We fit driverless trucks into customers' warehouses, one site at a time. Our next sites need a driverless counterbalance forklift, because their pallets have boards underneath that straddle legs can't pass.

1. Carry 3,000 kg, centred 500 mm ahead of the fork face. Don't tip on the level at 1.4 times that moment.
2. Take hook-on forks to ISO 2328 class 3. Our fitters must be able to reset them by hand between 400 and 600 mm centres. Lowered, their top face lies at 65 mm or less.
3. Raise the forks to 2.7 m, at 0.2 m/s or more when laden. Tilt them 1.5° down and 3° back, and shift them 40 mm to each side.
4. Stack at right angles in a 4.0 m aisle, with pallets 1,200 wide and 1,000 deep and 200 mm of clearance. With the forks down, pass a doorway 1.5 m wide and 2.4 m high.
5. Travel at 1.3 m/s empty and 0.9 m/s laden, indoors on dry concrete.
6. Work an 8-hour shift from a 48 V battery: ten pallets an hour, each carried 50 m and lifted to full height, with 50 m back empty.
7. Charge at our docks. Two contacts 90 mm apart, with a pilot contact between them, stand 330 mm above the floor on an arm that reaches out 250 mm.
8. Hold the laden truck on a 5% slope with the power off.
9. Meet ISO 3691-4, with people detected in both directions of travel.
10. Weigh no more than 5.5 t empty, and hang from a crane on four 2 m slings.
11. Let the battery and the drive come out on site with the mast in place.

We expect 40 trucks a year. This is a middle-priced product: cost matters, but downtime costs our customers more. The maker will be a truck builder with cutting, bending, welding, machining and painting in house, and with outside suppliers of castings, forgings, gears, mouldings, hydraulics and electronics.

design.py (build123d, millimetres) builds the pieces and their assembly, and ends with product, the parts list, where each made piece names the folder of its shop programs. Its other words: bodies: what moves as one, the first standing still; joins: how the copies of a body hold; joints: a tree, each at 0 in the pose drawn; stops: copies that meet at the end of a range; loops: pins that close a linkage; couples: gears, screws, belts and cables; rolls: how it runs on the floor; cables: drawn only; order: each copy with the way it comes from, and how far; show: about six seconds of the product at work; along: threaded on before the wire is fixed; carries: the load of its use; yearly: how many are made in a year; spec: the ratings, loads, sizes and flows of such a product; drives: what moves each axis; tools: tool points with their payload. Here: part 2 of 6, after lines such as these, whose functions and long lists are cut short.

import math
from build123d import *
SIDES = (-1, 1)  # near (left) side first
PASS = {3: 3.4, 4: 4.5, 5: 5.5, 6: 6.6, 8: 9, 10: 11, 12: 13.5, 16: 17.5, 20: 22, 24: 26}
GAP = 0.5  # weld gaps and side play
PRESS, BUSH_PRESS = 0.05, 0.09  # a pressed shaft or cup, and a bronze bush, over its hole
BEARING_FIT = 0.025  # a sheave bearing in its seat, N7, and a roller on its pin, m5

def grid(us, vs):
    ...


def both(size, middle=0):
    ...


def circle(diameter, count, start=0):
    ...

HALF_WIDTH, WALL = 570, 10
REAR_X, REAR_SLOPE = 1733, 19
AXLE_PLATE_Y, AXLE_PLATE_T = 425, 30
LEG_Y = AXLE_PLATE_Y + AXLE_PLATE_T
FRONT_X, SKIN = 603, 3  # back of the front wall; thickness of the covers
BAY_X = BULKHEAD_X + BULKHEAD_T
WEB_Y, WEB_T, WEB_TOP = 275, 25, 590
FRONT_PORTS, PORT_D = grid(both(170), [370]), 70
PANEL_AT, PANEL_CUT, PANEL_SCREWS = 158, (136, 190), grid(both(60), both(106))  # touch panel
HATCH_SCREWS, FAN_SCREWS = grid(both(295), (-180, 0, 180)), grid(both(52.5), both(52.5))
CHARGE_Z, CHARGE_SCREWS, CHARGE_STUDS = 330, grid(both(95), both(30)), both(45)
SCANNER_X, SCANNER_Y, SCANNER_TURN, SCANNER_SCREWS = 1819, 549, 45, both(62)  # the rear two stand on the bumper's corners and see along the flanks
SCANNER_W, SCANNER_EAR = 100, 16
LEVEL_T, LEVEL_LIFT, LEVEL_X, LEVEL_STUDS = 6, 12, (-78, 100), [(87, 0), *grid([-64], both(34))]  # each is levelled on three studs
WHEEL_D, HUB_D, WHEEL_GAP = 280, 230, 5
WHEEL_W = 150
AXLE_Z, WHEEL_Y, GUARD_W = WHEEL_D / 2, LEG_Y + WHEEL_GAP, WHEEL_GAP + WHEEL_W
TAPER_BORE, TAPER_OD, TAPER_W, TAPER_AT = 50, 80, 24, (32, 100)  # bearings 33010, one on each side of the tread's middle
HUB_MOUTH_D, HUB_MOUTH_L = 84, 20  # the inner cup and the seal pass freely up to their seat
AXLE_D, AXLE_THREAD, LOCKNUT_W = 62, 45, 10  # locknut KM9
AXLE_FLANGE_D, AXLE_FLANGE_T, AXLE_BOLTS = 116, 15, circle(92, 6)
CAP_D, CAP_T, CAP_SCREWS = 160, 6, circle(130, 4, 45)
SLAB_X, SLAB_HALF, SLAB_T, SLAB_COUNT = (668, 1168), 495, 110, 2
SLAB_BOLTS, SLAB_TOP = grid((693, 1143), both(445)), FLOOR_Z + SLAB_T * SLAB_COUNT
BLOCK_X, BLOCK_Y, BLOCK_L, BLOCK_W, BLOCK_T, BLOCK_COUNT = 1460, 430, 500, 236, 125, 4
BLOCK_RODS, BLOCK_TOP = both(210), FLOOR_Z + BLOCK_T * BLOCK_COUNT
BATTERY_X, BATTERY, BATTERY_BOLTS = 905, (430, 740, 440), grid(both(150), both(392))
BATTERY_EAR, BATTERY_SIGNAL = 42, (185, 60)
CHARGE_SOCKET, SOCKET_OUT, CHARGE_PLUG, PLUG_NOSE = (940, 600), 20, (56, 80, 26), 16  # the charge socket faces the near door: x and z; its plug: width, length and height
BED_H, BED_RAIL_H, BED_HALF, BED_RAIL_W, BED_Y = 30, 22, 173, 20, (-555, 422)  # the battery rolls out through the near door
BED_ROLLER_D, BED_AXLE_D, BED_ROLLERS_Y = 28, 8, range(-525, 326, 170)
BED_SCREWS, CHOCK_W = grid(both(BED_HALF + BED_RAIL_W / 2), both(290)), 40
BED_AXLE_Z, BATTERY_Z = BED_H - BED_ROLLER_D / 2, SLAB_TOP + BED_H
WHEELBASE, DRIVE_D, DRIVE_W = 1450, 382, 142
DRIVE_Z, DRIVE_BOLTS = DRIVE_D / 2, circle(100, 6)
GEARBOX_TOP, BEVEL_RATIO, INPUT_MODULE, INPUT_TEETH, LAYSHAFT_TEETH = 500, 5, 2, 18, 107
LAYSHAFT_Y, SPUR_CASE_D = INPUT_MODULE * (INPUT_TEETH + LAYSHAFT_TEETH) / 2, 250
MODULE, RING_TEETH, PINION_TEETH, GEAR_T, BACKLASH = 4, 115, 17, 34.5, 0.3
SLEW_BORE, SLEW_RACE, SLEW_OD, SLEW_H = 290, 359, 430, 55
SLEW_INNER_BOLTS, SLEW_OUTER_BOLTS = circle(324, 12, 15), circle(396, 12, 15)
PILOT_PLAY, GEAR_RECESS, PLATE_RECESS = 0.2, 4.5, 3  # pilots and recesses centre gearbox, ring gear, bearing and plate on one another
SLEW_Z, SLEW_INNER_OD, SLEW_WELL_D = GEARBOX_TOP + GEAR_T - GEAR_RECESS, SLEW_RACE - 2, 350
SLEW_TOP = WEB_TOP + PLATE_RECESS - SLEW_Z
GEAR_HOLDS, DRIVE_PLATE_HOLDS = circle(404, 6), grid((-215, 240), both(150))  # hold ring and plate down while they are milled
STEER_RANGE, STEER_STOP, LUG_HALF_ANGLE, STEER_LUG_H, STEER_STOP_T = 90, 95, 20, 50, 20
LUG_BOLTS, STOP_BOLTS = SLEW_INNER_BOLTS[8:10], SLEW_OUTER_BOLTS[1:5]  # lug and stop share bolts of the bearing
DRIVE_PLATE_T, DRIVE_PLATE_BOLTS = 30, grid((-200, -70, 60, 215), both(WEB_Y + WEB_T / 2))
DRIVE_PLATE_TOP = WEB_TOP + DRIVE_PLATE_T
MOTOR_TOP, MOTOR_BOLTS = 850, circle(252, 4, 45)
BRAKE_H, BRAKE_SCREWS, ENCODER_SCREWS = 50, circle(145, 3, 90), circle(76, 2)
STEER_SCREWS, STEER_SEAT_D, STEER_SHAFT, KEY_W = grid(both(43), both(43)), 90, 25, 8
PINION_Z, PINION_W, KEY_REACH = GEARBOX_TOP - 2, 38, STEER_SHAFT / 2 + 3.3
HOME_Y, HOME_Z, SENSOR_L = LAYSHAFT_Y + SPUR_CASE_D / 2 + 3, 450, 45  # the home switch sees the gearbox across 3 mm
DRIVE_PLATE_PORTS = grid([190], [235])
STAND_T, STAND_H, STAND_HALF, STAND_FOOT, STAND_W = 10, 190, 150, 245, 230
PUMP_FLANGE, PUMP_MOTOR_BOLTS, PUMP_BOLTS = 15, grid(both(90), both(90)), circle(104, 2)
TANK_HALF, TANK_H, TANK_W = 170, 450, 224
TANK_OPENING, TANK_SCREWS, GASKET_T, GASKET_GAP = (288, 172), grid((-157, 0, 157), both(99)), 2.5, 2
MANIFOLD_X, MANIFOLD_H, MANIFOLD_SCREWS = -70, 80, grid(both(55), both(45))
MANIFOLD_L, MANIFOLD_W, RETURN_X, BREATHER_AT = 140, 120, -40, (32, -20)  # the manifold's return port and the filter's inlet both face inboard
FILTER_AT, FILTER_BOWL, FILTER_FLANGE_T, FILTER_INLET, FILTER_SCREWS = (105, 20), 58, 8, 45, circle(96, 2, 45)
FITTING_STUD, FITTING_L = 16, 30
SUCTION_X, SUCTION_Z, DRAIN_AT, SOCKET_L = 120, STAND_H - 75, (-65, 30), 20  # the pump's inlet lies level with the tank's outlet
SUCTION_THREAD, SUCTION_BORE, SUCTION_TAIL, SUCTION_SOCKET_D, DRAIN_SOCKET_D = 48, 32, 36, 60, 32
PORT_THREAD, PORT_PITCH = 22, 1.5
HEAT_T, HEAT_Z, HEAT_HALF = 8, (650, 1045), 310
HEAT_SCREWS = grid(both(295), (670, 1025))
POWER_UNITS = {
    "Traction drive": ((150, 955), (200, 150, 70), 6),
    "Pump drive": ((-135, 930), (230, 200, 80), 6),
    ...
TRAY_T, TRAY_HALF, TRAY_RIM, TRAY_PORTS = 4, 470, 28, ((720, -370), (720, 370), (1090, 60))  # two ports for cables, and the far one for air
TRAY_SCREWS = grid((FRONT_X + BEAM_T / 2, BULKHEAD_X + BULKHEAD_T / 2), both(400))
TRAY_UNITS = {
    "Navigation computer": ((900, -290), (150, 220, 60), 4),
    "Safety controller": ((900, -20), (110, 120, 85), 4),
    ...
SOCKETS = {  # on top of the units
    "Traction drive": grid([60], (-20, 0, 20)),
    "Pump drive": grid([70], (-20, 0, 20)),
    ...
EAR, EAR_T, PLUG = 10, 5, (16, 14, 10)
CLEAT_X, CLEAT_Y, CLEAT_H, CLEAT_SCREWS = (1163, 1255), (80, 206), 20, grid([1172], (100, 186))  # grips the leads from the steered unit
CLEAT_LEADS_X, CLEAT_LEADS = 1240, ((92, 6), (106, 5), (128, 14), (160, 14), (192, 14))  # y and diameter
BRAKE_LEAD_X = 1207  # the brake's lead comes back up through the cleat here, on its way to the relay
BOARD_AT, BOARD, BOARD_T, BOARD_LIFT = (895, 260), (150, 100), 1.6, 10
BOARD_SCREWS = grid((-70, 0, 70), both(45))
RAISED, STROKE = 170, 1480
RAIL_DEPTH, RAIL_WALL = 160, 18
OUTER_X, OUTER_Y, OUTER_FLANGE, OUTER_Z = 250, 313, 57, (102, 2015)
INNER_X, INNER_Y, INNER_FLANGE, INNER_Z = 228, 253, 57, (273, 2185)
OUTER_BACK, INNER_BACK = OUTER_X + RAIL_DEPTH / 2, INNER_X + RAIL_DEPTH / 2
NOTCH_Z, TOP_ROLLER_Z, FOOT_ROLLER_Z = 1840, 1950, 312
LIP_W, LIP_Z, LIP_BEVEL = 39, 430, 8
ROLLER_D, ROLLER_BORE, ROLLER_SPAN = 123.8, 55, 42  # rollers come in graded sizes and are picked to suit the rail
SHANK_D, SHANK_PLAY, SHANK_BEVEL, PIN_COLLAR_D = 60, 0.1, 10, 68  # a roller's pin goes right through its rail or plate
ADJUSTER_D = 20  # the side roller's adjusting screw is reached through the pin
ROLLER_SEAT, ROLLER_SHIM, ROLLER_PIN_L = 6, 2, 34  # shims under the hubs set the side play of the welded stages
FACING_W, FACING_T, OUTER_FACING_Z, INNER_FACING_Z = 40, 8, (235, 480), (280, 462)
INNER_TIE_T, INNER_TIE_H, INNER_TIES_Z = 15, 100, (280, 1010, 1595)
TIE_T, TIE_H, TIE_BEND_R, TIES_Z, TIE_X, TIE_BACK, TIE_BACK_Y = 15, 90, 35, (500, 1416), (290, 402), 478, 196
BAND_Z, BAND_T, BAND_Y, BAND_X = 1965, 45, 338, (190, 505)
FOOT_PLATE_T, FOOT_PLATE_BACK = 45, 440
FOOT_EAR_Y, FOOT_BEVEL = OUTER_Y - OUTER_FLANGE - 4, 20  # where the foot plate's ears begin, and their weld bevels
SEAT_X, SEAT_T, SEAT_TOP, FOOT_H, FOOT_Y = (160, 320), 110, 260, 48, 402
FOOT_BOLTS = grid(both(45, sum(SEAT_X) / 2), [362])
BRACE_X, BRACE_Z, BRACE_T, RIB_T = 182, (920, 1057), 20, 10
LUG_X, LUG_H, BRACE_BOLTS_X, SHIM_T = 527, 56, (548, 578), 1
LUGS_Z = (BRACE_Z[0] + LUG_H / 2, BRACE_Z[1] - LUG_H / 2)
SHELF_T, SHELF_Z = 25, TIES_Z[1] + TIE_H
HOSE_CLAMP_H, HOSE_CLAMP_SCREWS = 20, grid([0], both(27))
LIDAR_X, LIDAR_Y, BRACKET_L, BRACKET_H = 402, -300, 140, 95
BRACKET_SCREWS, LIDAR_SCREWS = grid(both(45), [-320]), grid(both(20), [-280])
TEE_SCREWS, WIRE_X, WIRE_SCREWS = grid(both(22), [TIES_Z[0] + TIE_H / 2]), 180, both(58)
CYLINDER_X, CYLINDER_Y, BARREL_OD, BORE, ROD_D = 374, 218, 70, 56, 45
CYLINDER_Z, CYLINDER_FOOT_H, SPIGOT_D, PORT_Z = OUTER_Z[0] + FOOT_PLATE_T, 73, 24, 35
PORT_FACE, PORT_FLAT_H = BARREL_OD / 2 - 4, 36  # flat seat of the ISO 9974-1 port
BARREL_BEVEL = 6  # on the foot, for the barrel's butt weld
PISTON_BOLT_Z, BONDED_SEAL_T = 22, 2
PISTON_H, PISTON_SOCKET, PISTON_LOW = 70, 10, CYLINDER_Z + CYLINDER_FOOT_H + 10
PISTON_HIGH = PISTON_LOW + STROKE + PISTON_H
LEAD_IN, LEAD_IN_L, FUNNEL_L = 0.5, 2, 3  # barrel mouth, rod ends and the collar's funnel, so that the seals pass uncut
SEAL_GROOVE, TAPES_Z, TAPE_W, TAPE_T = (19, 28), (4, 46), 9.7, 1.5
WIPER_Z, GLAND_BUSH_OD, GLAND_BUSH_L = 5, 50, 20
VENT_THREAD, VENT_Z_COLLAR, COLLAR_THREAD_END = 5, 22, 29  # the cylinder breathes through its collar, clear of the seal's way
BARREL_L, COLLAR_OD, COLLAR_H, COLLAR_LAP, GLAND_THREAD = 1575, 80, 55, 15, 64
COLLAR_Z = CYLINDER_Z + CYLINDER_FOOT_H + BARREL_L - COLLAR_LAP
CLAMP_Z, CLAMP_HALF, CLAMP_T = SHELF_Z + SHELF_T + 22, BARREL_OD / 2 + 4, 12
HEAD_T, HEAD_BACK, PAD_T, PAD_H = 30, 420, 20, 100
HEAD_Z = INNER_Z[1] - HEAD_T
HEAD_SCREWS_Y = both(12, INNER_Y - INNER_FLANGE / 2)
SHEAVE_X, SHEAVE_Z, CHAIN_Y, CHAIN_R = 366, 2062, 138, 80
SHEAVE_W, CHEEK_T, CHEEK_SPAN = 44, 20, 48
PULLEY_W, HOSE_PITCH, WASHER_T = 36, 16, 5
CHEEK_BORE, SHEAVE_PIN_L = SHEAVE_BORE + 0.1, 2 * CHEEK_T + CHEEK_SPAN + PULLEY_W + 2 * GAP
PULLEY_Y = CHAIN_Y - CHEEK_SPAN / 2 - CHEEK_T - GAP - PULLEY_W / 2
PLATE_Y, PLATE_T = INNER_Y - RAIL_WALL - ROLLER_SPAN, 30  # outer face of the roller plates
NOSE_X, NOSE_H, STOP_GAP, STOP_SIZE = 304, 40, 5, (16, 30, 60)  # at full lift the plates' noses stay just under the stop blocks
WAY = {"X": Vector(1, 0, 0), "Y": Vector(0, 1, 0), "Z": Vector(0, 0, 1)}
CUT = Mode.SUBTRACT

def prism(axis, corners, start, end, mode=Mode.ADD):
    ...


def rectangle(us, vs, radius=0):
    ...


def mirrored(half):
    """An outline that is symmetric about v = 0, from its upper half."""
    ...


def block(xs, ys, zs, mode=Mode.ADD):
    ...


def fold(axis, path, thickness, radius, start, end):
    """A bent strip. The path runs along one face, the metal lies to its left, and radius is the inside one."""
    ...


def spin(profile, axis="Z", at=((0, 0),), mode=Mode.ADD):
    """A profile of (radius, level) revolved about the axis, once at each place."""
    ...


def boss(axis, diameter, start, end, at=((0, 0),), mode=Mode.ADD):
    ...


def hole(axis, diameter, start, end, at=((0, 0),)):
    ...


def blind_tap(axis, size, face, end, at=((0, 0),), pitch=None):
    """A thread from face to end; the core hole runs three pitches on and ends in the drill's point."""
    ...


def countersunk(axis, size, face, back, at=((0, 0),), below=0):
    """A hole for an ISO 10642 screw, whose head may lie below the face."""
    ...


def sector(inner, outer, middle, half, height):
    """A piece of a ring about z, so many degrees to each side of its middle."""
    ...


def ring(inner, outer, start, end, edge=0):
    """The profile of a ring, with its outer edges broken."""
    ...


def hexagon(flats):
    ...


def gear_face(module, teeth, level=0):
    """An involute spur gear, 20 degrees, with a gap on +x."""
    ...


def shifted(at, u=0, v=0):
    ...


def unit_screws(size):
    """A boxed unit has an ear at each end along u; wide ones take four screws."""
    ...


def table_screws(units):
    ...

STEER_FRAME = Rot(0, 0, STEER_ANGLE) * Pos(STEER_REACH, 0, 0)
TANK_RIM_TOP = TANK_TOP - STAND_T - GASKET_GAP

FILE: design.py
def make_key_switch():
    """Switches the truck on, and resets it after a stop"""
    with BuildPart() as switch:
        spin([(0, -13), (11, -13), (11, 0), (15, 0), (15, 8), (13, 12), (0, 12)])
        block(both(4), both(1), (4, 12), CUT)
    return switch.part


def make_contact_block():
    with BuildPart() as contacts:
        prism("Z", rectangle(both(20), both(16), 3), -50, 0)
        hole("Z", PORT_THREAD, -16, 0)
    return contacts.part


def make_panel_dome(diameter, height):
    """Antenna or lamp on an M22 x 1 stud"""
    with BuildPart() as dome:
        spin([(0, -14), (PORT_THREAD / 2, -14), (PORT_THREAD / 2, 0), (diameter / 2, 0), (diameter / 2, height), (0, height)])
        fillet(dome.edges().sort_by(Axis.Z)[-1], height / 2)
    return dome.part


def make_grommet(sheet):
    with BuildPart() as grommet:
        r = PORT_D / 2
        spin([(r - 4, -3), (r + 1.2, -3), (r + 1.2, 0), (r - 0.1, 0), (r - 0.1, sheet), (r + 5, sheet), (r + 5, sheet + 3), (r - 4, sheet + 3)])
    return grommet.part


# ---------------------------------------------------------------- Load wheels (z outward from the wheel's inner face)

def make_stub_axle():
    """Pressed into the axle plate from the inside; the bolts of its flange take the wheel's moment"""
    face, seat, nut = LEG_Y - WHEEL_Y, TAPER_AT[0], TAPER_AT[1] + TAPER_W
    head, fit, journal, thread = face - AXLE_PLATE_T, (AXLE_D + PRESS) / 2, TAPER_BORE / 2 - 0.01, AXLE_THREAD / 2
    back, rim = head - AXLE_FLANGE_T, AXLE_FLANGE_D / 2
    with BuildPart() as axle:
        spin([(0, back), (rim - 1, back), (rim, back + 1), (rim, head), (fit, head), (fit, face - 1), (30, face + 1), (30, seat), (journal, seat), (journal, nut - 6),
              (journal - 1, nut - 5), (thread - 1.2, nut - 5), (thread - 1.2, nut - 1), (thread, nut - 1), (thread, nut + 13), (thread - 1.5, nut + 14.5), (0, nut + 14.5)])
        hole("Z", PASS[12], back, head, AXLE_BOLTS)
    return axle.part


def make_wheel_hub():
    seat, mouth, rim, recess = (TAPER_OD - PRESS) / 2, HUB_MOUTH_D / 2, HUB_D / 2, CAP_D / 2 + 1
    with BuildPart() as hub:
        spin([(mouth + 1, 0), (rim - 1, 0), (rim, 1), (rim, WHEEL_W - 1), (rim - 1, WHEEL_W), (recess, WHEEL_W), (recess, WHEEL_W - CAP_T), (seat + 1, WHEEL_W - CAP_T),
              (seat, WHEEL_W - CAP_T - 1), (seat, TAPER_AT[1]), (seat - 4, TAPER_AT[1]), (seat - 4, TAPER_AT[0] + TAPER_W), (seat, TAPER_AT[0] + TAPER_W),
              (seat, HUB_MOUTH_L + 1), (mouth, HUB_MOUTH_L - 1), (mouth, 1)])
        blind_tap("Z", 6, WHEEL_W - CAP_T, WHEEL_W - CAP_T - 14, CAP_SCREWS)
    return hub.part


def make_tyre():
    with BuildPart() as tyre:
        spin(ring(HUB_D + 0.1, WHEEL_D, 0, WHEEL_W))
        fillet([e for e in tyre.edges().filter_by(GeomType.CIRCLE) if e.radius > HUB_D / 2 + 1], 6)
    return tyre.part


def make_hub_cap():
    with BuildPart() as cap:
        boss("Z", CAP_D, 0, CAP_T)
        countersunk("Z", 6, CAP_T, 0, CAP_SCREWS)
    return cap.part


def make_inner_ring(bore, outside, width):
    """A bearing's inner ring with its rolling elements."""
    mid, step = (bore + outside) / 4, (outside - bore) / 12
    with BuildPart() as inner:
        spin([(bore / 2, 0), (mid - step, 0), (mid - step, width / 4), (mid + step, width / 4), (mid + step, width * 3 / 4), (mid - step, width * 3 / 4), (mid - step, width), (bore / 2, width)])
    return inner.part


def make_outer_ring(bore, outside, width):
    mid, step, low, high = (bore + outside) / 4, (outside - bore) / 12, width / 4 - 0.05, width * 3 / 4 + 0.05
    with BuildPart() as outer:
        spin([(outside / 2, 0), (outside / 2, width), (mid, width), (mid, high), (mid + step + 0.05, high), (mid + step + 0.05, low), (mid, low), (mid, 0)])
    return outer.part


def make_seal(bore, outside, width):
    with BuildPart() as seal:
        spin(ring(bore, outside, 0, width))
    return seal.part


def make_locknut():
    with BuildPart() as nut:
        spin([(AXLE_THREAD / 2, 0), (28, 0), (32.5, 3), (32.5, LOCKNUT_W), (AXLE_THREAD / 2, LOCKNUT_W)])
        with PolarLocations(32.5, 4):
            Box(5, 6, 3 * LOCKNUT_W, mode=CUT)
    return nut.part


# ---------------------------------------------------------------- Ballast and battery

def make_floor_slab():
    with BuildPart() as slab:
        prism("Z", rectangle(SLAB_X, both(SLAB_HALF), 20), 0, SLAB_T)
        hole("Z", PASS[20], 0, SLAB_T, SLAB_BOLTS)
        blind_tap("Z", 12, SLAB_T, SLAB_T - 25, shifted(BATTERY_BOLTS, BATTERY_X))
        blind_tap("Z", 6, SLAB_T, SLAB_T - 16, shifted(BED_SCREWS, BATTERY_X))
    return slab.part


def make_rear_slab():
    with BuildPart() as slab:
        prism("Z", rectangle(both(BLOCK_L / 2), both(BLOCK_W / 2), 20), 0, BLOCK_T)
        hole("Z", PASS[20], 0, BLOCK_T, grid(BLOCK_RODS, [0]))
    return slab.part


def plug_nose(over=0):
    """One corner is cut off, which keys the plug."""
    u, v = CHARGE_PLUG[0] / 2 - 3 + over, CHARGE_PLUG[2] / 2 - 3 + over
    return [(-u, -v), (u, -v), (u, v - 6), (u - 6, v), (-u, v)]


def make_battery():
    length, width, height = BATTERY
    x, z, face = CHARGE_SOCKET[0] - BATTERY_X, CHARGE_SOCKET[1] - BATTERY_Z, -width / 2 - SOCKET_OUT
    with BuildPart() as battery:
        prism("Z", rectangle(both(length / 2), both(width / 2), 8), 0, height)
        block(both(length / 2 - 30), both(width / 2 + BATTERY_EAR), (0, 8))
        block(both(length / 2 - 20), both(width / 2 - 20), (height, height + 4))
        block((60, 170), (-width / 2 + 40, -width / 2 + 110), (height, height + 40))  # power socket
        block(both(CHARGE_PLUG[0] / 2 + 3, x), (face, -width / 2), both(CHARGE_PLUG[2] / 2 + 3, z))  # charge socket
        prism("Y", shifted(plug_nose(), x, z), face, face + PLUG_NOSE + 1, CUT)
        boss("Z", 18, height, height + 20, [BATTERY_SIGNAL])  # CAN socket
        for s in SIDES:
            block(both(70), (s * width / 2, s * (width / 2 + 25)), (height - 90, height - 70))  # grips
        hole("Z", PASS[12], 0, 8, BATTERY_BOLTS)
    return battery.part


def make_charge_plug():
    """Is pulled toward the open door, and laid aside on its slack leads before the battery rolls out."""
    width, length, height = CHARGE_PLUG
    with BuildPart() as plug:
        prism("Y", rectangle(both(width / 2), both(height / 2), 3), -length, 0)
        prism("Y", plug_nose(PRESS / 2), 0, PLUG_NOSE)
    return plug.part


def make_roller_bed():
    """Rails, axles and the far cross member, whose upstand stops the battery."""
    out, ear = BED_HALF + BED_RAIL_W, BATTERY[1] / 2 + BATTERY_EAR
    with BuildPart() as bed:
        block(both(out), BED_Y, (0, BED_RAIL_H))
        block(both(BED_HALF), (BED_Y[0] + 10, ear - CHOCK_W), (0, BED_RAIL_H), CUT)
        block(both(out), (ear - CHOCK_W, BED_Y[1]), (0, BED_H))
        block(both(out), (ear + GAP, BED_Y[1]), (0, BED_H + 25))
        boss("X", BED_AXLE_D, -BED_HALF, BED_HALF, grid(BED_ROLLERS_Y, [BED_AXLE_Z]))
        hole("Z", PASS[6], 0, BED_RAIL_H, BED_SCREWS)
        hole("Z", PASS[12], 0, BED_H, [p for p in BATTERY_BOLTS if p[1] > 0])
    return bed.part


def make_bed_roller():
    with BuildPart() as roller:
        spin(ring(BED_AXLE_D + 0.1, BED_ROLLER_D, *both(BED_HALF - 0.2), 1), "X")
    return roller.part


def make_battery_chock():
    """Lies under the battery's near ear, and is drawn out before the battery rolls."""
    with BuildPart() as chock:
        block(both(BED_HALF - 3), both(CHOCK_W / 2), (0, BED_H))
        hole("Z", PASS[12], 0, BED_H, [(x, 0) for x, y in BATTERY_BOLTS if y < 0])
    return chock.part


# ---------------------------------------------------------------- Drive and steering (about the steering axis)

def make_drive_wheel():
    r, w = DRIVE_D / 2, DRIVE_W / 2
    with BuildPart() as wheel:
        spin([(30, 15), (140, 15), (145, -w), (r - 6, -w), (r, 6 - w), (r, w - 6), (r - 6, w), (145, w), (140, 40), (30, 40)], "Y")
        hole("Y", PASS[12], 15, 40, DRIVE_BOLTS)
    return wheel.part


def make_gearbox_case():
    top, axle = GEARBOX_TOP, [(0, DRIVE_Z)]
    with BuildPart() as case:
        spin([(0, 78), (120, 78), (120, 150), (90, 180), (0, 180)], "Y", axle)
        prism("Z", rectangle(both(70), (78, 175), 30), DRIVE_Z, top - 100)
        boss("Z", 350, top - 100, top)
        boss("Z", SPUR_CASE_D, top - 100, top, [(0, LAYSHAFT_Y)])
        spin(ring(281, SLEW_BORE - PILOT_PLAY, top, top + 5, 0.5))  # pilot of the ring gear
        hole("Y", 210, 90, 150, axle)
        hole("Y", 70.1, 78, 170, axle)
        hole("Z", 40.1, DRIVE_Z + 90, top - 15, [(0, LAYSHAFT_Y)])
        hole("Z", 220, top - 70.1, top - 29.9, [(0, LAYSHAFT_Y)])
        hole("Z", 42, top - 70.1, top - 29.9)
        hole("Z", 30.1, top - 85, top)
        hole("Z", 10, top - 20, top, SLEW_INNER_BOLTS + MOTOR_BOLTS)
    return case.part


def make_gearbox_output():
    """Wheel hub and crown wheel."""
    with BuildPart() as output:
        spin([(0, 20), (30, 20), (30, 40), (66, 40), (66, 70), (35, 70), (35, 90.1), (100, 90.1), (100, 104), (35, 104), (35, 169.9), (0, 169.9)], "Y")
        hole("Y", 12, 40, 66, DRIVE_BOLTS)
    return output.part


def make_gearbox_layshaft():
    """Spur wheel and bevel pinion."""
    top = GEARBOX_TOP
    with BuildPart() as shaft:
        spin([(0, DRIVE_Z + 70), (15, DRIVE_Z + 70), (20, DRIVE_Z + 92), (20, top - 16), (0, top - 16)])
        extrude(gear_face(INPUT_MODULE, LAYSHAFT_TEETH, top - 70), amount=40, dir=WAY["Z"])
    return shaft.part


def make_gearbox_input():
    top = GEARBOX_TOP
    with BuildPart() as pinion:
        boss("Z", 30, top - 84, top - 1)
        extrude(gear_face(INPUT_MODULE, INPUT_TEETH, top - 70), amount=40, dir=WAY["Z"])
        prism("Z", hexagon(20), top - 40, top, CUT)  # splined socket
    return pinion.part


def make_traction_stator():
    base, top = GEARBOX_TOP, MOTOR_TOP
    with BuildPart() as stator:
        spin([(15.05, base), (140, base), (140, base + 16), (104, base + 16), (104, top - 50), (110, top - 50), (110, top), (15.05, top), (15.05, top - 30),
              (65, top - 30), (65, base + 40), (15.05, base + 40)])
        with Locations((0, 0, (base + top) / 2)), PolarLocations(106, 24, 7.5):
            Box(8, 6, 220)  # cooling ribs
        block((90, 140), both(45), (top - 60, top))  # terminal box
        hole("Z", PASS[10], base, base + 16, MOTOR_BOLTS)
        hole("Z", 8, top - 20, top, BRAKE_SCREWS)
    return stator.part


def make_traction_rotor():
    base, top = GEARBOX_TOP, MOTOR_TOP
    with BuildPart() as rotor:
        spin([(0, base), (15, base), (15, base + 40.1), (64.4, base + 40.1), (64.4, top - 30.1), (15, top - 30.1), (15, top + BRAKE_H - 5), (6, top + BRAKE_H - 5),
              (6, top + BRAKE_H + 25), (0, top + BRAKE_H + 25)])
        prism("Z", hexagon(20 + PRESS), base - 38, base)
    return rotor.part


def make_brake():
    with BuildPart() as brake:
        spin([(15.5, 0), (84, 0), (84, 10), (80, 10), (80, 18), (84, 18), (84, BRAKE_H), (15.5, BRAKE_H)])
        hole("Z", PASS[8], 0, BRAKE_H, BRAKE_SCREWS)
        hole("Z", 4, BRAKE_H - 12, BRAKE_H, ENCODER_SCREWS)
    return brake.part


def make_encoder():
    with BuildPart() as encoder:
        boss("Z", 58, 0, 36)
        prism("Z", rectangle(both(45), both(9), 6), 0, 3)
        hole("Z", 12.1, 0, 27)
        hole("Z", PASS[4], 0, 3, ENCODER_SCREWS)
    return encoder.part


def make_ring_gear():
    with BuildPart() as gear:
        extrude(gear_face(MODULE, RING_TEETH), amount=GEAR_T, dir=WAY["Z"])
        hole("Z", SLEW_BORE, 0, GEAR_T)
        hole("Z", SLEW_INNER_OD + PILOT_PLAY, GEAR_T - GEAR_RECESS, GEAR_T)
        hole("Z", PASS[10], 0, GEAR_T, SLEW_INNER_BOLTS)
        hole("Z", 6, 0, GEAR_T, GEAR_HOLDS)
    return gear.part


def make_pinion():
    with BuildPart() as pinion:
        extrude(gear_face(MODULE, PINION_TEETH), amount=PINION_W, dir=WAY["Z"])
        hole("Z", STEER_SHAFT, 0, PINION_W)
        block((0, KEY_REACH), both(KEY_W / 2), (0, PINION_W), CUT)  # keyway DIN 6885
    return pinion.part


def make_slewing_inner():
    race = SLEW_RACE / 2
    with BuildPart() as inner:
        spin([(SLEW_BORE / 2, 0), (race - 1, 0), (race - 1, 22), (race + 6, 30), (race - 1, 38), (race - 1, SLEW_H), (SLEW_BORE / 2, SLEW_H)])
        hole("Z", PASS[10], 0, SLEW_H, SLEW_INNER_BOLTS)
    return inner.part


def make_slewing_outer():
    race, top = SLEW_RACE / 2 + 0.1, SLEW_TOP
    with BuildPart() as outer:
        spin([(SLEW_OD / 2, top - SLEW_H), (SLEW_OD / 2, top), (race - 1, top), (race - 1, 38), (race + 6, 30), (race - 1, 22), (race - 1, top - SLEW_H)])
        hole("Z", 12, top - 28, top, SLEW_OUTER_BOLTS)
    return outer.part


def make_steering_lug():
    """Turns with the drive unit and meets the stop a little past each end of the steering range."""
    with BuildPart() as lug:
        sector(142, SLEW_WELL_D / 2 - 2, -90, LUG_HALF_ANGLE, STEER_LUG_H)
        hole("Z", PASS[10], 0, STEER_LUG_H, LUG_BOLTS)
    return lug.part


def make_steering_stop():
    with BuildPart() as stop:
        sector(150, 220, 90, 180 - STEER_STOP - LUG_HALF_ANGLE, STEER_STOP_T)
        hole("Z", PASS[12], 0, STEER_STOP_T, STOP_BOLTS)
    return stop.part


def steer_points(at):
    return [tuple((STEER_FRAME * Pos(u, v, 0)).position)[:2] for u, v in at]


def make_drive_plate():
    with BuildPart() as plate:
        prism("Z", rectangle((BAY_X + 12 - WHEELBASE, REAR_X - WALL - 12 - WHEELBASE), both(WEB_Y + WEB_T + 10), 10), 0, DRIVE_PLATE_T)
        hole("Z", SLEW_WELL_D, 0, DRIVE_PLATE_T)
        hole("Z", SLEW_OD + PILOT_PLAY, 0, PLATE_RECESS)
        hole("Z", STEER_SEAT_D, 0, DRIVE_PLATE_T, steer_points([(0, 0)]))
        hole("Z", 60, 0, DRIVE_PLATE_T, DRIVE_PLATE_PORTS)
        hole("Z", PASS[12], 0, DRIVE_PLATE_T, SLEW_OUTER_BOLTS + DRIVE_PLATE_BOLTS)
        hole("Z", 8, 0, DRIVE_PLATE_T, steer_points(STEER_SCREWS))
        hole("Z", 6, 0, DRIVE_PLATE_T, DRIVE_PLATE_HOLDS)
    return plate.part


def make_steering_motor():
    nose = PINION_Z + PINION_W + 12 - DRIVE_PLATE_TOP
    with BuildPart() as motor:
        prism("Z", rectangle(both(54), both(54), 8), 0, 12)
        spin([(0, nose), (43, nose), (44.95, nose + 3), (44.95, 0), (48, 0), (48, 110), (0, 110)])
        prism("Z", rectangle(both(40), both(40), 14), 110, 280)
        boss("Z", 68, 280, 315)
        hole("Z", 35.1, nose, nose + 50)
        hole("Z", 50, nose + 19.9, nose + 30.1)
        hole("Z", PASS[8], 0, 12, STEER_SCREWS)
    return motor.part


def make_steering_shaft():
    nose = PINION_W + 12
    with BuildPart() as shaft:
        spin([(0, 1), (STEER_SHAFT / 2 - 0.5, 1), (STEER_SHAFT / 2, 1.5), (STEER_SHAFT / 2, PINION_W), (17.5, PINION_W), (17.5, nose + 20), (24.5, nose + 20), (24.5, nose + 30),
              (17.5, nose + 30), (17.5, nose + 49), (0, nose + 49)])
        block((0, STEER_SHAFT / 2 + 3), both(KEY_W / 2 - 0.02), (4, PINION_W - 3))  # its key
        hole("Z", 10, 1, 26)
    return shaft.part


def make_end_washer():
    """Holds the pinion and the hose pulleys on their shafts."""
    with BuildPart() as washer:
        spin(ring(PASS[10], 48, 0, WASHER_T))
    return washer.part


def make_proximity_sensor():
    """M12 barrel; the face is at z = 0."""
    with BuildPart() as sensor:
        spin(ring(0, 12, -SENSOR_L, 0, 0.5))
    return sensor.part


def make_thin_nut(size, flats):
    """With a pitch of 1."""
    with BuildPart() as nut:
        prism("Z", hexagon(flats), 0, 4)
        hole("Z", size, 0, 4)
    return nut.part

# ---------------------------------------------------------------- Hydraulic unit

def make_pump_stand():
    leg = STAND_HALF - STAND_T
    with BuildPart() as stand:
        fold("Y", [(-STAND_FOOT, 0), (-leg, 0), (-leg, STAND_H - STAND_T), (leg, STAND_H - STAND_T), (leg, 0), (STAND_FOOT, 0)], STAND_T, 12, *both(STAND_W / 2))
        hole("Z", PASS[20], 0, STAND_T, grid(BLOCK_RODS, [0]))
        hole("Z", 142, STAND_H - STAND_T, STAND_H)
        hole("Z", 10, STAND_H - STAND_T, STAND_H, PUMP_MOTOR_BOLTS)
    return stand.part


def make_pump_motor():
    with BuildPart() as motor:
        prism("Z", rectangle(both(108), both(108), 16), 0, PUMP_FLANGE)
        spin([(0, PUMP_FLANGE), (96, PUMP_FLANGE), (96, 280), (104, 280), (104, 320), (85, 335), (0, 335)])
        with Locations((0, 0, 150)), PolarLocations(98, 24, 7.5):
            Box(8, 6, 230)
        block((-140, -90), both(45), (250, 320))
        hole("Z", PASS[10], 0, PUMP_FLANGE, PUMP_MOTOR_BOLTS)
        hole("Z", 10, 0, 22, PUMP_BOLTS)
        hole("Z", 50, 0, 30)
    return motor.part


def make_gear_pump():
    with BuildPart() as pump:
        prism("Z", rectangle(both(63), both(18), 14), -14, 0)
        prism("Z", rectangle(both(40), both(48), 18), -125, 0)
        boss("Z", 49.9, 0, 25)
        boss("Y", 32, -64, 0, [(0, SUCTION_Z - STAND_H)])  # pressure port
        boss("Y", SUCTION_THREAD, 0, 64, [(0, SUCTION_Z - STAND_H)])  # suction port
        hole("Z", PASS[10], -14, 0, PUMP_BOLTS)
    return pump.part


def make_tank_base():
    with BuildPart() as base:
        prism("Z", rectangle(both(STAND_FOOT), both(STAND_W / 2 + 3), 5), 0, STAND_T)
        hole("Z", PASS[20], 0, STAND_T, grid(BLOCK_RODS, [0]))
    return base.part


def make_tank_wall():
    """One side and one end."""
    half = TANK_W / 2
    with BuildPart() as wall:
        fold("Z", [(TANK_HALF, half), (-TANK_HALF, half), (-TANK_HALF, SKIN - half)], SKIN, SKIN, STAND_T, TANK_RIM_TOP - STAND_T)
    return wall.part


def make_tank_port_wall():
    """The other side and end, with the outlet and the drain."""
    with BuildPart() as wall:
        add(make_tank_wall(), rotation=(0, 0, 180))
        hole("Y", SUCTION_SOCKET_D - 4 + GAP, -TANK_W, 0, [(SUCTION_X, SUCTION_Z)])
        hole("X", DRAIN_SOCKET_D - 4 + GAP, 0, TANK_HALF, [DRAIN_AT])
    return wall.part


def make_weld_socket(diameter, thread):
    """z = 0 is the face of the tank."""
    with BuildPart() as socket:
        spin([(thread / 2, -SKIN), (diameter / 2 - 2, -SKIN), (diameter / 2 - 2, 0), (diameter / 2, 0), (diameter / 2, SOCKET_L), (thread / 2, SOCKET_L)])
    return socket.part


def make_suction_strainer():
    """Screws into the tank from outside; the hose goes on its tail."""
    with BuildPart() as strainer:
        spin([(0, -190), (21, -190), (21, -18), (SUCTION_THREAD / 2, -18), (SUCTION_THREAD / 2, 0), (20, 0), (20, SUCTION_TAIL), (0, SUCTION_TAIL)])
        prism("Z", hexagon(55), 0, 14)
        hole("Z", SUCTION_BORE, -186, SUCTION_TAIL)
    return strainer.part


def make_drain_plug():
    with BuildPart() as plug:
        spin([(0, -14), (PORT_THREAD / 2, -14), (PORT_THREAD / 2, 0), (13.5, 0), (13.5, 4), (0, 4)])
        prism("Z", hexagon(10), -4, 4, CUT)
    return plug.part


def tank_frame(start, end):
    prism("Z", rectangle(both(TANK_HALF + 4), both(TANK_W / 2 + 4), 5), start, end)
    prism("Z", rectangle(*(both(size / 2) for size in TANK_OPENING), 10), start, end, CUT)


def make_tank_rim():
    """The top is screwed to it, and comes off for cleaning."""
    with BuildPart() as rim:
        tank_frame(-STAND_T, 0)
        hole("Z", 6, -STAND_T, 0, TANK_SCREWS)
    return rim.part


def make_tank_gasket():
    with BuildPart() as gasket:
        tank_frame(*both(GASKET_T / 2))
        hole("Z", PASS[6], -GASKET_T, GASKET_T, TANK_SCREWS)
    return gasket.part


def make_tank_top():
    with BuildPart() as top:
        prism("Z", rectangle(both(TANK_HALF + 4), both(TANK_W / 2 + 4), 5), -STAND_T, 0)
        hole("Z", 8, -STAND_T, 0, shifted(MANIFOLD_SCREWS, MANIFOLD_X) + shifted(FILTER_SCREWS, *FILTER_AT))
        hole("Z", FILTER_BOWL + 2, -STAND_T, 0, [FILTER_AT])
        hole("Z", PORT_THREAD, -STAND_T, 0, [BREATHER_AT])
        hole("Z", PASS[6], -STAND_T, 0, TANK_SCREWS)
    return top.part


def make_valve_block(length, width, height, screws, size, coils):
    with BuildPart() as valves:
        prism("Z", rectangle(both(length / 2), both(width / 2), 3), 0, height)
        boss("Z", 30, height, height + 45, coils)
        boss("Z", 14, height + 45, height + 55, coils)
        hole("Z", PASS[size], 0, height, screws)
    return valves.part


def make_lift_manifold():
    with BuildPart() as manifold:
        add(make_valve_block(MANIFOLD_L, MANIFOLD_W, MANIFOLD_H, MANIFOLD_SCREWS, 8, grid(both(22), [0])))
        hole("Y", PORT_THREAD, -MANIFOLD_W / 2, FITTING_STUD + 3 - MANIFOLD_W / 2, [(RETURN_X - MANIFOLD_X, MANIFOLD_H / 2)])
    return manifold.part


def make_return_filter():
    """The two screws of its flange set the way that the inlet faces; the bowl ends in a diffuser under the oil."""
    with BuildPart() as case:
        with BuildSketch():
            SlotCenterPoint((0, 0), FILTER_SCREWS[0], 24)
            Circle(40)
        extrude(amount=FILTER_FLANGE_T)
        spin(ring(0, 70, FILTER_FLANGE_T - 3, 95, 3))
        spin(ring(0, FILTER_BOWL, -200, 3, 3))
        boss("Y", 36, -FILTER_INLET, 0, [(0, MANIFOLD_H / 2)])
        hole("Y", PORT_THREAD, -FILTER_INLET, FITTING_STUD + 3 - FILTER_INLET, [(0, MANIFOLD_H / 2)])
        hole("Z", PASS[8], 0, FILTER_FLANGE_T, FILTER_SCREWS)
    return case.part


def make_tank_fitting(diameter, height, dip):
    """The breather: a head on an M22 x 1.5 stud with a dipstick."""
    with BuildPart() as fitting:
        spin([(0, -dip), (9, -dip), (9, -12), (PORT_THREAD / 2, -12), (PORT_THREAD / 2, 0), (0, 0)])
        prism("Z", hexagon(30), 0, 12)
        spin(ring(0, diameter, 12, height, 3))
    return fitting.part


# ---------------------------------------------------------------- Electrics

def make_heat_plate():
    with BuildPart() as plate:
        prism("X", rectangle(both(HEAT_HALF), HEAT_Z, 8), 0, HEAT_T)
        hole("X", PASS[8], 0, HEAT_T, HEAT_SCREWS)
        hole("X", 6, 0, HEAT_T, table_screws(POWER_UNITS))
    return plate.part


def make_tray():
    with BuildPart() as tray:
        fold("X", [(-TRAY_HALF, TRAY_RIM), (-TRAY_HALF, 0), (TRAY_HALF, 0), (TRAY_HALF, TRAY_RIM)], TRAY_T, TRAY_T, FRONT_X + 1, BAY_X + 6)
        hole("Z", PASS[6], 0, TRAY_T, TRAY_SCREWS)
        hole("Z", PORT_D, 0, TRAY_T, TRAY_PORTS)
        hole("Z", 4, 0, TRAY_T, table_screws(TRAY_UNITS) + CLEAT_SCREWS)
        hole("Z", 3, 0, TRAY_T, shifted(BOARD_SCREWS, *BOARD_AT))
    return tray.part


def make_unit(name):
    """A boxed drive or controller with two ears, and keyed plugs in its sockets."""
    _, (length, width, height), screw = {**POWER_UNITS, **TRAY_UNITS}[name]
    with BuildPart() as unit:
        prism("Z", rectangle(both(length / 2 + 2 * EAR), both(width / 2), 4), 0, EAR_T)
        prism("Z", rectangle(both(length / 2), both(width / 2), 6), EAR_T, height - PLUG[2])
        with Locations(*[(u, v, height - PLUG[2] / 2) for u, v in SOCKETS[name]]):
            Box(*PLUG)
        hole("Z", PASS[screw], 0, EAR_T, unit_screws((length, width)))
    return unit.part


def make_lead_cleat():
    """Its two halves are drawn as one"""
    with BuildPart() as cleat:
        prism("Z", rectangle(CLEAT_X, CLEAT_Y, 5), 0, CLEAT_H)
        for y, diameter in CLEAT_LEADS:
            hole("Z", diameter, 0, CLEAT_H, [(CLEAT_LEADS_X, y)])
        hole("Z", CLEAT_LEADS[1][1], 0, CLEAT_H, [(BRAKE_LEAD_X, CLEAT_LEADS[1][0])])
        hole("Z", PASS[4], 0, CLEAT_H, CLEAT_SCREWS)
    return cleat.part


def make_interface_board():
    with BuildPart() as board:
        block(both(BOARD[0] / 2), both(BOARD[1] / 2), (0, BOARD_T))
        hole("Z", 3.2, 0, BOARD_T, BOARD_SCREWS)
    return board.part


def make_board_spacer():
    with BuildPart() as spacer:
        prism("Z", hexagon(5.5), 0, BOARD_LIFT)
        boss("Z", 3, -6, 0)
        hole("Z", 3, BOARD_LIFT - 7, BOARD_LIFT)
    return spacer.part


def make_touch_panel():
    with BuildPart() as panel:
        prism("Z", rectangle(both(PANEL_CUT[0] / 2 + 8), both(PANEL_CUT[1] / 2 + 20), 6), 0, 6)
        prism("Z", rectangle(both(PANEL_CUT[0] / 2 - 1), both(PANEL_CUT[1] / 2 - 1), 4), -32, 0)
        block(both(45), both(78), (5, 6), CUT)
        hole("Z", 4, 0, 6, PANEL_SCREWS)
    return panel.part


def make_fan():
    with BuildPart() as fan:
        prism("Z", rectangle(both(60), both(60), 5), -38, 0)
        hole("Z", 114, -38, 0)
        boss("Z", 48, -36, -2)
        with Locations((0, 0, -4)), PolarLocations(40, 4):
            Box(40, 6, 4)
        with Locations((0, 0, -21)), PolarLocations(38, 7):
            Box(32, 26, 1.5, rotation=(40, 0, 0))
        hole("Z", 4, -38, 0, FAN_SCREWS)
    return fan.part


def make_fan_guard():
    """Covers the fan's inner side; its round wires are drawn square"""
    with BuildPart() as guard:
        for diameter in range(20, 120, 16):
            spin(ring(diameter - 2, diameter + 2, 0, 2))
        with Locations((0, 0, 1)), PolarLocations(40, 4, 45):
            Box(62, 2, 2)
        boss("Z", 9, 0, 2, FAN_SCREWS)
        hole("Z", PASS[4], 0, 2, FAN_SCREWS)
    return guard.part


def make_charge_plate():
    with BuildPart() as plate:
        prism("Z", rectangle(both(110), both(45), 6), 0, 20)
        for u in CHARGE_STUDS:
            block(both(32, u), both(25), (20, 24))
        boss("Z", 22, -20, 0, grid(CHARGE_STUDS, [0]))
        boss("Z", 12, -20, 24)  # pilot contact
        hole("Z", PASS[6], 0, 20, CHARGE_SCREWS)
    return plate.part


def make_safety_scanner():
    """It scans in a plane 50 mm above its base."""
    with BuildPart() as scanner:
        prism("Z", rectangle(both(20), both(72), 6), 0, SCANNER_EAR)
        prism("Z", rectangle(both(SCANNER_W / 2), both(SCANNER_W / 2), 20), 0, 35)
        spin([(0, 35), (38, 35), (46, 72), (46, 80), (0, 80)])
        hole("Z", PASS[6], 0, SCANNER_EAR, grid([0], SCANNER_SCREWS))
    return scanner.part


def make_scanner_plate():
    """Lies between nuts on three studs, which level the scan plane by 2 degrees each way."""
    with BuildPart() as plate:
        prism("Z", rectangle(LEVEL_X, both(SCANNER_W / 2), 12), 0, LEVEL_T)
        hole("Z", PASS[8], 0, LEVEL_T, LEVEL_STUDS)
        hole("Z", 6, 0, LEVEL_T, grid(SCANNER_SCREWS, [0]))
    return plate.part


# ---------------------------------------------------------------- Mast

def channel(flange, length):
    """Rolled mast section: its back at y = 0, its flanges toward +y."""
    half = RAIL_DEPTH / 2
    prism("Z", [(-half, 0), (half, 0), (half, flange), (half - RAIL_WALL, flange), (half - RAIL_WALL, RAIL_WALL), (RAIL_WALL - half, RAIL_WALL),
                (RAIL_WALL - half, flange), (-half, flange)], 0, length)


def make_outer_rail_left():
    foot, length = OUTER_Z[0], OUTER_Z[1] - OUTER_Z[0]
    with BuildPart() as rail:
        channel(OUTER_FLANGE, length)
        prism("X", rectangle((RAIL_WALL, RAIL_DEPTH), (NOTCH_Z - foot, length + 10), 4), -RAIL_DEPTH / 2, 0, CUT)  # the top roller looks through here
        hole("Y", SHANK_D, 0, RAIL_WALL, [(INNER_X - OUTER_X, TOP_ROLLER_Z - foot)])
    return rail.part


def make_outer_rail_right():
    with BuildPart() as rail:
        add(mirror(make_outer_rail_left(), Plane.YZ, mode=Mode.PRIVATE))
    return rail.part


def make_inner_rail_left():
    with BuildPart() as rail:
        channel(INNER_FLANGE, INNER_Z[1] - INNER_Z[0])
        hole("Y", SHANK_D, 0, RAIL_WALL, [(OUTER_X - INNER_X, FOOT_ROLLER_Z - INNER_Z[0])])
    return rail.part


def make_inner_rail_right():
    with BuildPart() as rail:
        add(mirror(make_inner_rail_left(), Plane.YZ, mode=Mode.PRIVATE))
    return rail.part


def make_bar(x, y, z):
    """A sawn length of flat bar or a plain plate, about its middle."""
    with BuildPart() as bar:
        Box(x, y, z)
    return bar.part


def make_rail_lip():
    """The top roller's hard track, which makes the inner rail a J section."""
    half = RAIL_WALL / 2
    with BuildPart() as lip:
        prism("Z", [(-half, LIP_BEVEL), (LIP_BEVEL - half, 0), (half - LIP_BEVEL, 0), (half, LIP_BEVEL), (half, LIP_W), (-half, LIP_W)], *both((INNER_Z[1] - LIP_Z) / 2))
    return lip.part


def make_outer_facing():
    return make_bar(FACING_T, FACING_W, OUTER_FACING_Z[1] - OUTER_FACING_Z[0])


def make_inner_facing():
    return make_bar(FACING_T, FACING_W, INNER_FACING_Z[1] - INNER_FACING_Z[0])


def make_inner_tie():
    return make_bar(INNER_TIE_T, 2 * (INNER_Y - 15), INNER_TIE_H)


def make_carriage_stop():
    """Keeps the carriage in its rails if the chains go slack"""
    return make_bar(*STOP_SIZE)


def tie_outline():
    y = OUTER_Y + TIE_T
    return [(TIE_X[0], -y), (TIE_X[1], -y), (TIE_BACK, -TIE_BACK_Y), (TIE_BACK, TIE_BACK_Y), (TIE_X[1], y), (TIE_X[0], y)]


def make_outer_tie():
    with BuildPart() as tie:
        fold("Z", tie_outline(), TIE_T, TIE_BEND_R, 0, TIE_H)
        hole("X", PASS[8], TIE_BACK - TIE_T, TIE_BACK, shifted(TEE_SCREWS, 0, -TIES_Z[0]))
    return tie.part


def make_top_band():
    front, back = BAND_X
    with BuildPart() as band:
        prism("Z", mirrored([(back - 40, 268, 15), (OUTER_BACK + 15, OUTER_Y, 15), (front, OUTER_Y), (front + 12, BAND_Y), (back, BAND_Y, 55)]), 0, BAND_T)
        blind_tap("Z", 6, BAND_T, BAND_T - 14, shifted(BRACKET_SCREWS, LIDAR_X))
    return band.part


def foot_plate_outline():
    return mirrored([(OUTER_BACK + 5, FOOT_EAR_Y), (OUTER_BACK, FOOT_EAR_Y + 8), (OUTER_BACK, OUTER_Y), (FOOT_PLATE_BACK, OUTER_Y - 45, 20)])


def make_foot_plate():
    """The cylinders stand on it. Its ears are bevelled above and below for butt welds to the rails"""
    with BuildPart() as plate:
        prism("Z", foot_plate_outline(), 0, FOOT_PLATE_T)
        hole("Z", SPIGOT_D + GAP, 0, FOOT_PLATE_T, grid([CYLINDER_X], both(CYLINDER_Y)))
        for face, root in ((0, FOOT_BEVEL), (FOOT_PLATE_T, FOOT_PLATE_T - FOOT_BEVEL)):
            for s in SIDES:
                prism("Y", [(OUTER_BACK, face), (OUTER_BACK + FOOT_BEVEL, face), (OUTER_BACK, root)], s * FOOT_EAR_Y, s * OUTER_Y, CUT)
    return plate.part


def make_mast_foot():
    with BuildPart() as foot:
        y = FOOT_BOLTS[0][1]
        bolts = [(x - sum(SEAT_X) / 2, 0) for x, _ in FOOT_BOLTS]
        block(both((SEAT_X[1] - SEAT_X[0]) / 2 - 2), (OUTER_Y - y, FOOT_Y - y), (0, FOOT_H))
        hole("Z", PASS[20], 0, FOOT_H, bolts)
        hole("Z", 33, FOOT_H - 21, FOOT_H, bolts)
    return foot.part


def make_brace():
    with BuildPart() as brace:
        prism("Y", [(BRACE_X, BRACE_Z[0], 8), (FRONT_X - 8, BRACE_Z[0]), (FRONT_X - 8, BRACE_Z[1]), (BRACE_X, BRACE_Z[1], 8)], *both(BRACE_T / 2))
        hole("Y", 12, -BRACE_T, BRACE_T, grid(BRACE_BOLTS_X, LUGS_Z))
    return brace.part


def make_brace_rib():
    with BuildPart() as rib:
        prism("Z", [(BRACE_X + 25, 0), (FRONT_X - 15, 0), (FRONT_X - 15, 20), (LUG_X, 40), (BRACE_X + 50, 40), (BRACE_X + 25, 12)], *both(RIB_T / 2))
    return rib.part


def make_anchor_shelf():
    """Lies on the upper tie; the chains' fixed ends hang in it"""
    front = CYLINDER_X + BARREL_OD / 2 + 1
    with BuildPart() as shelf:
        prism("Z", mirrored([(front, OUTER_Y - 14), (TIE_BACK - 6, TIE_BACK_Y - 4, 30)]), 0, SHELF_T)
        hole("Z", PASS[16], 0, SHELF_T, grid([SHEAVE_X + CHAIN_R], both(CHAIN_Y)))
        for y in both(PULLEY_Y):  # hoses and cables pass here
            prism("Z", rectangle((front - 20, SHEAVE_X + CHAIN_R + 12), both(20, y), 10), 0, SHELF_T, CUT)
            blind_tap("Z", 5, SHELF_T, SHELF_T - 13, shifted(HOSE_CLAMP_SCREWS, SHEAVE_X + CHAIN_R, y))
    return shelf.part


def make_hose_clamp():
    """Holds the fixed ends of the lines that run over a pulley; its two halves are drawn as one"""
    with BuildPart() as clamp:
        prism("Z", rectangle(both(12), both(34), 4), 0, HOSE_CLAMP_H)
        hole("Z", 12, 0, HOSE_CLAMP_H, grid([0], both(HOSE_PITCH / 2)))
        hole("Z", PASS[5], 0, HOSE_CLAMP_H, HOSE_CLAMP_SCREWS)
    return clamp.part


def make_clamp_tab():
    with BuildPart() as tab:
        prism("X", [(-50, -22), (50, -22), (50, 16, 6), (-50, 16, 6)], 0, CLAMP_T)
        hole("X", PASS[8], 0, CLAMP_T, grid(both(CLAMP_HALF), [0]))
    return tab.part


def make_u_bolt():
    tail = BARREL_OD / 2 + CLAMP_T + 10
    with BuildPart() as bolt:
        with BuildLine():
            Line((tail, -CLAMP_HALF), (0, -CLAMP_HALF))
            ThreePointArc((0, -CLAMP_HALF), (-CLAMP_HALF, 0), (0, CLAMP_HALF))
            Line((0, CLAMP_HALF), (tail, CLAMP_HALF))
        with BuildSketch(Plane.YZ.offset(tail)), Locations((-CLAMP_HALF, 0)):
            Circle(4)
        sweep()
    return bolt.part


def roller_stud(wall):
    """Its shank fills a bore through the wall. A weld fills the bevel at its back and is ground flush; a 4 mm fillet runs round the collar."""
    r, shank, bore, rim = (ROLLER_BORE + BEARING_FIT) / 2, (SHANK_D - SHANK_PLAY) / 2, ADJUSTER_D / 2, PIN_COLLAR_D / 2
    collar, end = ROLLER_SEAT - ROLLER_SHIM, ROLLER_PIN_L
    spin([(bore, -wall), (shank - SHANK_BEVEL, -wall), (shank, SHANK_BEVEL - wall), (shank, 0), (rim, 0), (rim, collar), (r, collar), (r, end - 1), (r - 1, end), (bore, end)])


def make_roller_pin():
    with BuildPart() as pin:
        roller_stud(RAIL_WALL)
    return pin.part


def make_carriage_pin():
    with BuildPart() as pin:
        roller_stud(PLATE_T)
    return pin.part


def make_roller_hub():
    """The fixed part of a combined roller; the boss on its end is the side roller"""
    top, floor = ROLLER_SPAN - GAP, ROLLER_PIN_L + GAP
    with BuildPart() as hub:
        spin([(ROLLER_BORE / 2, ROLLER_SEAT), (36, ROLLER_SEAT), (36, 12), (46, 12), (46, 31), (36, 31), (36, top - 3), (20, top - 3), (18, top), (0, top), (0, floor),
              (ROLLER_BORE / 2, floor)])
    return hub.part


def make_roller_ring():
    r, top = ROLLER_D / 2, ROLLER_SPAN - 1
    with BuildPart() as roller:
        spin([(42, 2), (r - 1, 2), (r, 3), (r, top - 1), (r - 1, top), (42, top), (42, 31.05), (46.05, 31.05), (46.05, 11.95), (42, 11.95)])
    return roller.part


def make_lidar_bracket():
    out = -BAND_Y
    with BuildPart() as bracket:
        fold("X", [(LIDAR_Y + 32, BRACKET_H), (out, BRACKET_H), (out, 0), (out + 42, 0)], SKIN, SKIN, *both(BRACKET_L / 2))
        hole("Z", PASS[6], 0, SKIN, BRACKET_SCREWS)
        hole("Z", 12, BRACKET_H - SKIN, BRACKET_H, BRACKET_SCREWS)  # for the driver
        hole("Z", PASS[4], BRACKET_H - SKIN, BRACKET_H, LIDAR_SCREWS)
    return bracket.part


def make_lidar():
    with BuildPart() as lidar:
        prism("Z", rectangle(both(31), both(31), 9), 0, 34)
        spin([(0, 34), (28, 34), (30, 50), (27, 55), (0, 55)])
        hole("Z", 4, 0, 10, shifted(LIDAR_SCREWS, 0, -LIDAR_Y))
    return lidar.part


def make_lift_tee():
    """Feeds both cylinders and limits the lowering speed"""
    with BuildPart() as tee:
        block((-40, 0), both(36), (-45, 35))
        boss("Y", 24, -52, 52, [(-20, -25)])
        boss("Z", 24, -62, -45, [(-20, 0)])
        hole("X", 8, -16, 0, [(y, 0) for y, _ in TEE_SCREWS])
    return tee.part


def make_wire_encoder():
    """Hangs under the carriage's tie, so it reads the forks' own height"""
    with BuildPart() as encoder:
        prism("Z", rectangle(both(30), both(70), 5), 0, 5)
        prism("Y", rectangle(both(42), (0, 95), 12), -30, 30)
        boss("Y", 56, 30, 48, [(0, 55)])
        boss("Z", 14, 95, 112)
        hole("Z", PASS[6], 0, 5, grid([0], WIRE_SCREWS))
    return encoder.part


def make_wire_eye():
    """DIN 580 M6; the encoder's wire is clipped to it"""
    with BuildPart() as eye:
        spin([(0, -13), (3, -13), (3, 0), (10, 0), (10, 3), (6, 8), (0, 8)])
        with Locations((0, 0, 21)):
            Torus(14, 4, rotation=(0, 90, 0))
    return eye.part


# ---------------------------------------------------------------- Lift cylinders, head and chains

def make_barrel():
    """Honed tube with a lead-in for the piston's seal"""
    bore, r = BORE / 2, BARREL_OD / 2
    with BuildPart() as barrel:
        spin([(bore, 0), (r, 0), (r, BARREL_L), (bore + LEAD_IN, BARREL_L), (bore, BARREL_L - LEAD_IN_L)])
    return barrel.part


def make_cylinder_foot():
    """Its shoulder is bevelled for the barrel's butt weld, and its plug backs the root."""
    top, r, plug, spigot = PISTON_LOW - CYLINDER_Z, BARREL_OD / 2, BORE / 2 - 0.2, SPIGOT_D / 2
    with BuildPart() as foot:
        spin([(0, -20), (spigot - 1, -20), (spigot, -19), (spigot, 0), (r - 1, 0), (r, 1), (r, CYLINDER_FOOT_H - BARREL_BEVEL), (r - BARREL_BEVEL, CYLINDER_FOOT_H),
              (plug, CYLINDER_FOOT_H), (plug, top - 1), (plug - 1, top), (6, top), (6, PORT_Z - 12), (0, PORT_Z - 15.6)])
        block(both(r), (-r, -PORT_FACE), both(PORT_FLAT_H / 2, PORT_Z), CUT)
        blind_tap("Y", PORT_THREAD, -PORT_FACE, 20 - PORT_FACE, [(0, PORT_Z)], PORT_PITCH)
    return foot.part


def make_port_fitting():
    with BuildPart() as fitting:
        boss("Z", PORT_THREAD, -FITTING_STUD, 0)
        prism("Z", hexagon(27), 0, 12)
        prism("Z", hexagon(22), 12, FITTING_L)
        hole("Z", 12, -FITTING_STUD, FITTING_L)
    return fitting.part


def make_cylinder_collar():
    """Its funnel leads the piston's seal into the barrel and hides the barrel's edge from it."""
    r, socket, thread, core = COLLAR_OD / 2, BARREL_OD / 2 + 0.2, GLAND_THREAD / 2, GLAND_THREAD / 2 - 1.08
    throat, mouth = BORE / 2 + 0.3, BORE / 2 + 1.2
    with BuildPart() as collar:
        spin([(socket, 0), (r, 0), (r, COLLAR_H - 1), (r - 1, COLLAR_H), (thread, COLLAR_H), (thread, COLLAR_THREAD_END), (core, COLLAR_THREAD_END),
              (core, COLLAR_LAP + FUNNEL_L), (mouth, COLLAR_LAP + FUNNEL_L), (throat, COLLAR_LAP), (socket, COLLAR_LAP)])
        hole("Y", VENT_THREAD, -r, 0, [(0, VENT_Z_COLLAR)])
    return collar.part


def make_vent_plug():
    with BuildPart() as plug:
        boss("Z", VENT_THREAD, -5, 0)
        prism("Z", hexagon(8), 0, 4)
        boss("Z", 7, 4, 8)
        hole("Z", 2, -5, 8)
    return plug.part


def make_gland():
    """Screws into the collar; its bush guides the rod, and its nose ends the stroke. The top face of the collar is z = 0."""
    nose, bore, r, thread, guide = PISTON_HIGH - COLLAR_Z - COLLAR_H, ROD_D / 2 + 0.3, COLLAR_OD / 2, GLAND_THREAD / 2, BORE / 2 - 0.3
    wiper, seat, floor = ROD_D / 2 + 4.05, GLAND_BUSH_OD / 2, WIPER_Z - GLAND_BUSH_L
    with BuildPart() as gland:
        spin([(bore, nose), (guide - 1, nose), (guide, nose + 1), (guide, -24), (thread - 1.5, -24), (thread, -22.5), (thread, -5), (thread - 1.6, -5), (thread - 1.6, 0),
              (r, 0), (r, 11), (r - 1, 12), (wiper, 12), (wiper, WIPER_Z), (seat + GAP, WIPER_Z), (seat, WIPER_Z - GAP), (seat, floor), (bore, floor)])
        for u, v in circle(66, 2):
            hole("Z", 5, 6, 12, [(u, v)])  # for a pin spanner
    return gland.part


def make_piston():
    """Runs on two guide tapes. A bonded seal under the bolt's head keeps the oil out of the bolt hole."""
    r, socket, seat = BORE / 2 - 0.3, ROD_D / 2 + 0.05, PISTON_BOLT_Z + BONDED_SEAL_T
    with BuildPart() as piston:
        spin([(16.5, 0), (r - 1, 0), (r, 1), (r, PISTON_H - 1), (r - 1, PISTON_H), (socket, PISTON_H),
              (socket, PISTON_H - PISTON_SOCKET), (10.5, PISTON_H - PISTON_SOCKET), (10.5, seat), (16.5, seat)])
        spin(ring(BORE - 8, BORE, *SEAL_GROOVE), mode=CUT)
        for z in TAPES_Z:
            spin(ring(BORE - 2 * TAPE_T - 0.1, BORE, z, z + TAPE_W + 0.2), mode=CUT)
    return piston.part


def make_piston_rod():
    length = HEAD_Z - (PISTON_LOW + RAISED + PISTON_H - PISTON_SOCKET)
    r = ROD_D / 2
    with BuildPart() as rod:
        spin([(0, 0), (r - LEAD_IN, 0), (r, LEAD_IN_L), (r, length - LEAD_IN_L), (r - LEAD_IN, length), (0, length)])
        blind_tap("Z", 20, 0, 40)
        blind_tap("Z", 16, length, length - 32)
    return rod.part


def make_head_pad():
    with BuildPart() as pad:
        block((0, PAD_T), both(INNER_FLANGE / 2 - 2), (-PAD_H, 0))
        blind_tap("Z", 10, 0, -26, [(PAD_T / 2, y - sum(HEAD_SCREWS_Y) / 2) for y in HEAD_SCREWS_Y])
    return pad.part


def make_head_plate():
    with BuildPart() as head:
        prism("Z", mirrored([(INNER_BACK + GAP, INNER_Y), (HEAD_BACK, INNER_Y, 35)]), 0, HEAD_T)
        hole("Z", PASS[10], 0, HEAD_T, [(INNER_BACK + PAD_T / 2, s * y) for s in SIDES for y in HEAD_SCREWS_Y])
        hole("Z", PASS[16], 0, HEAD_T, grid([CYLINDER_X], both(CYLINDER_Y)))
    return head.part


def make_cheek():
    with BuildPart() as cheek:
        prism("Y", [(-35, HEAD_Z - SHEAVE_Z), (-35, -35, 35), (35, -35, 35), (35, HEAD_Z - SHEAVE_Z)], *both(CHEEK_T / 2))
        hole("Y", CHEEK_BORE, -CHEEK_T, CHEEK_T)
    return cheek.part
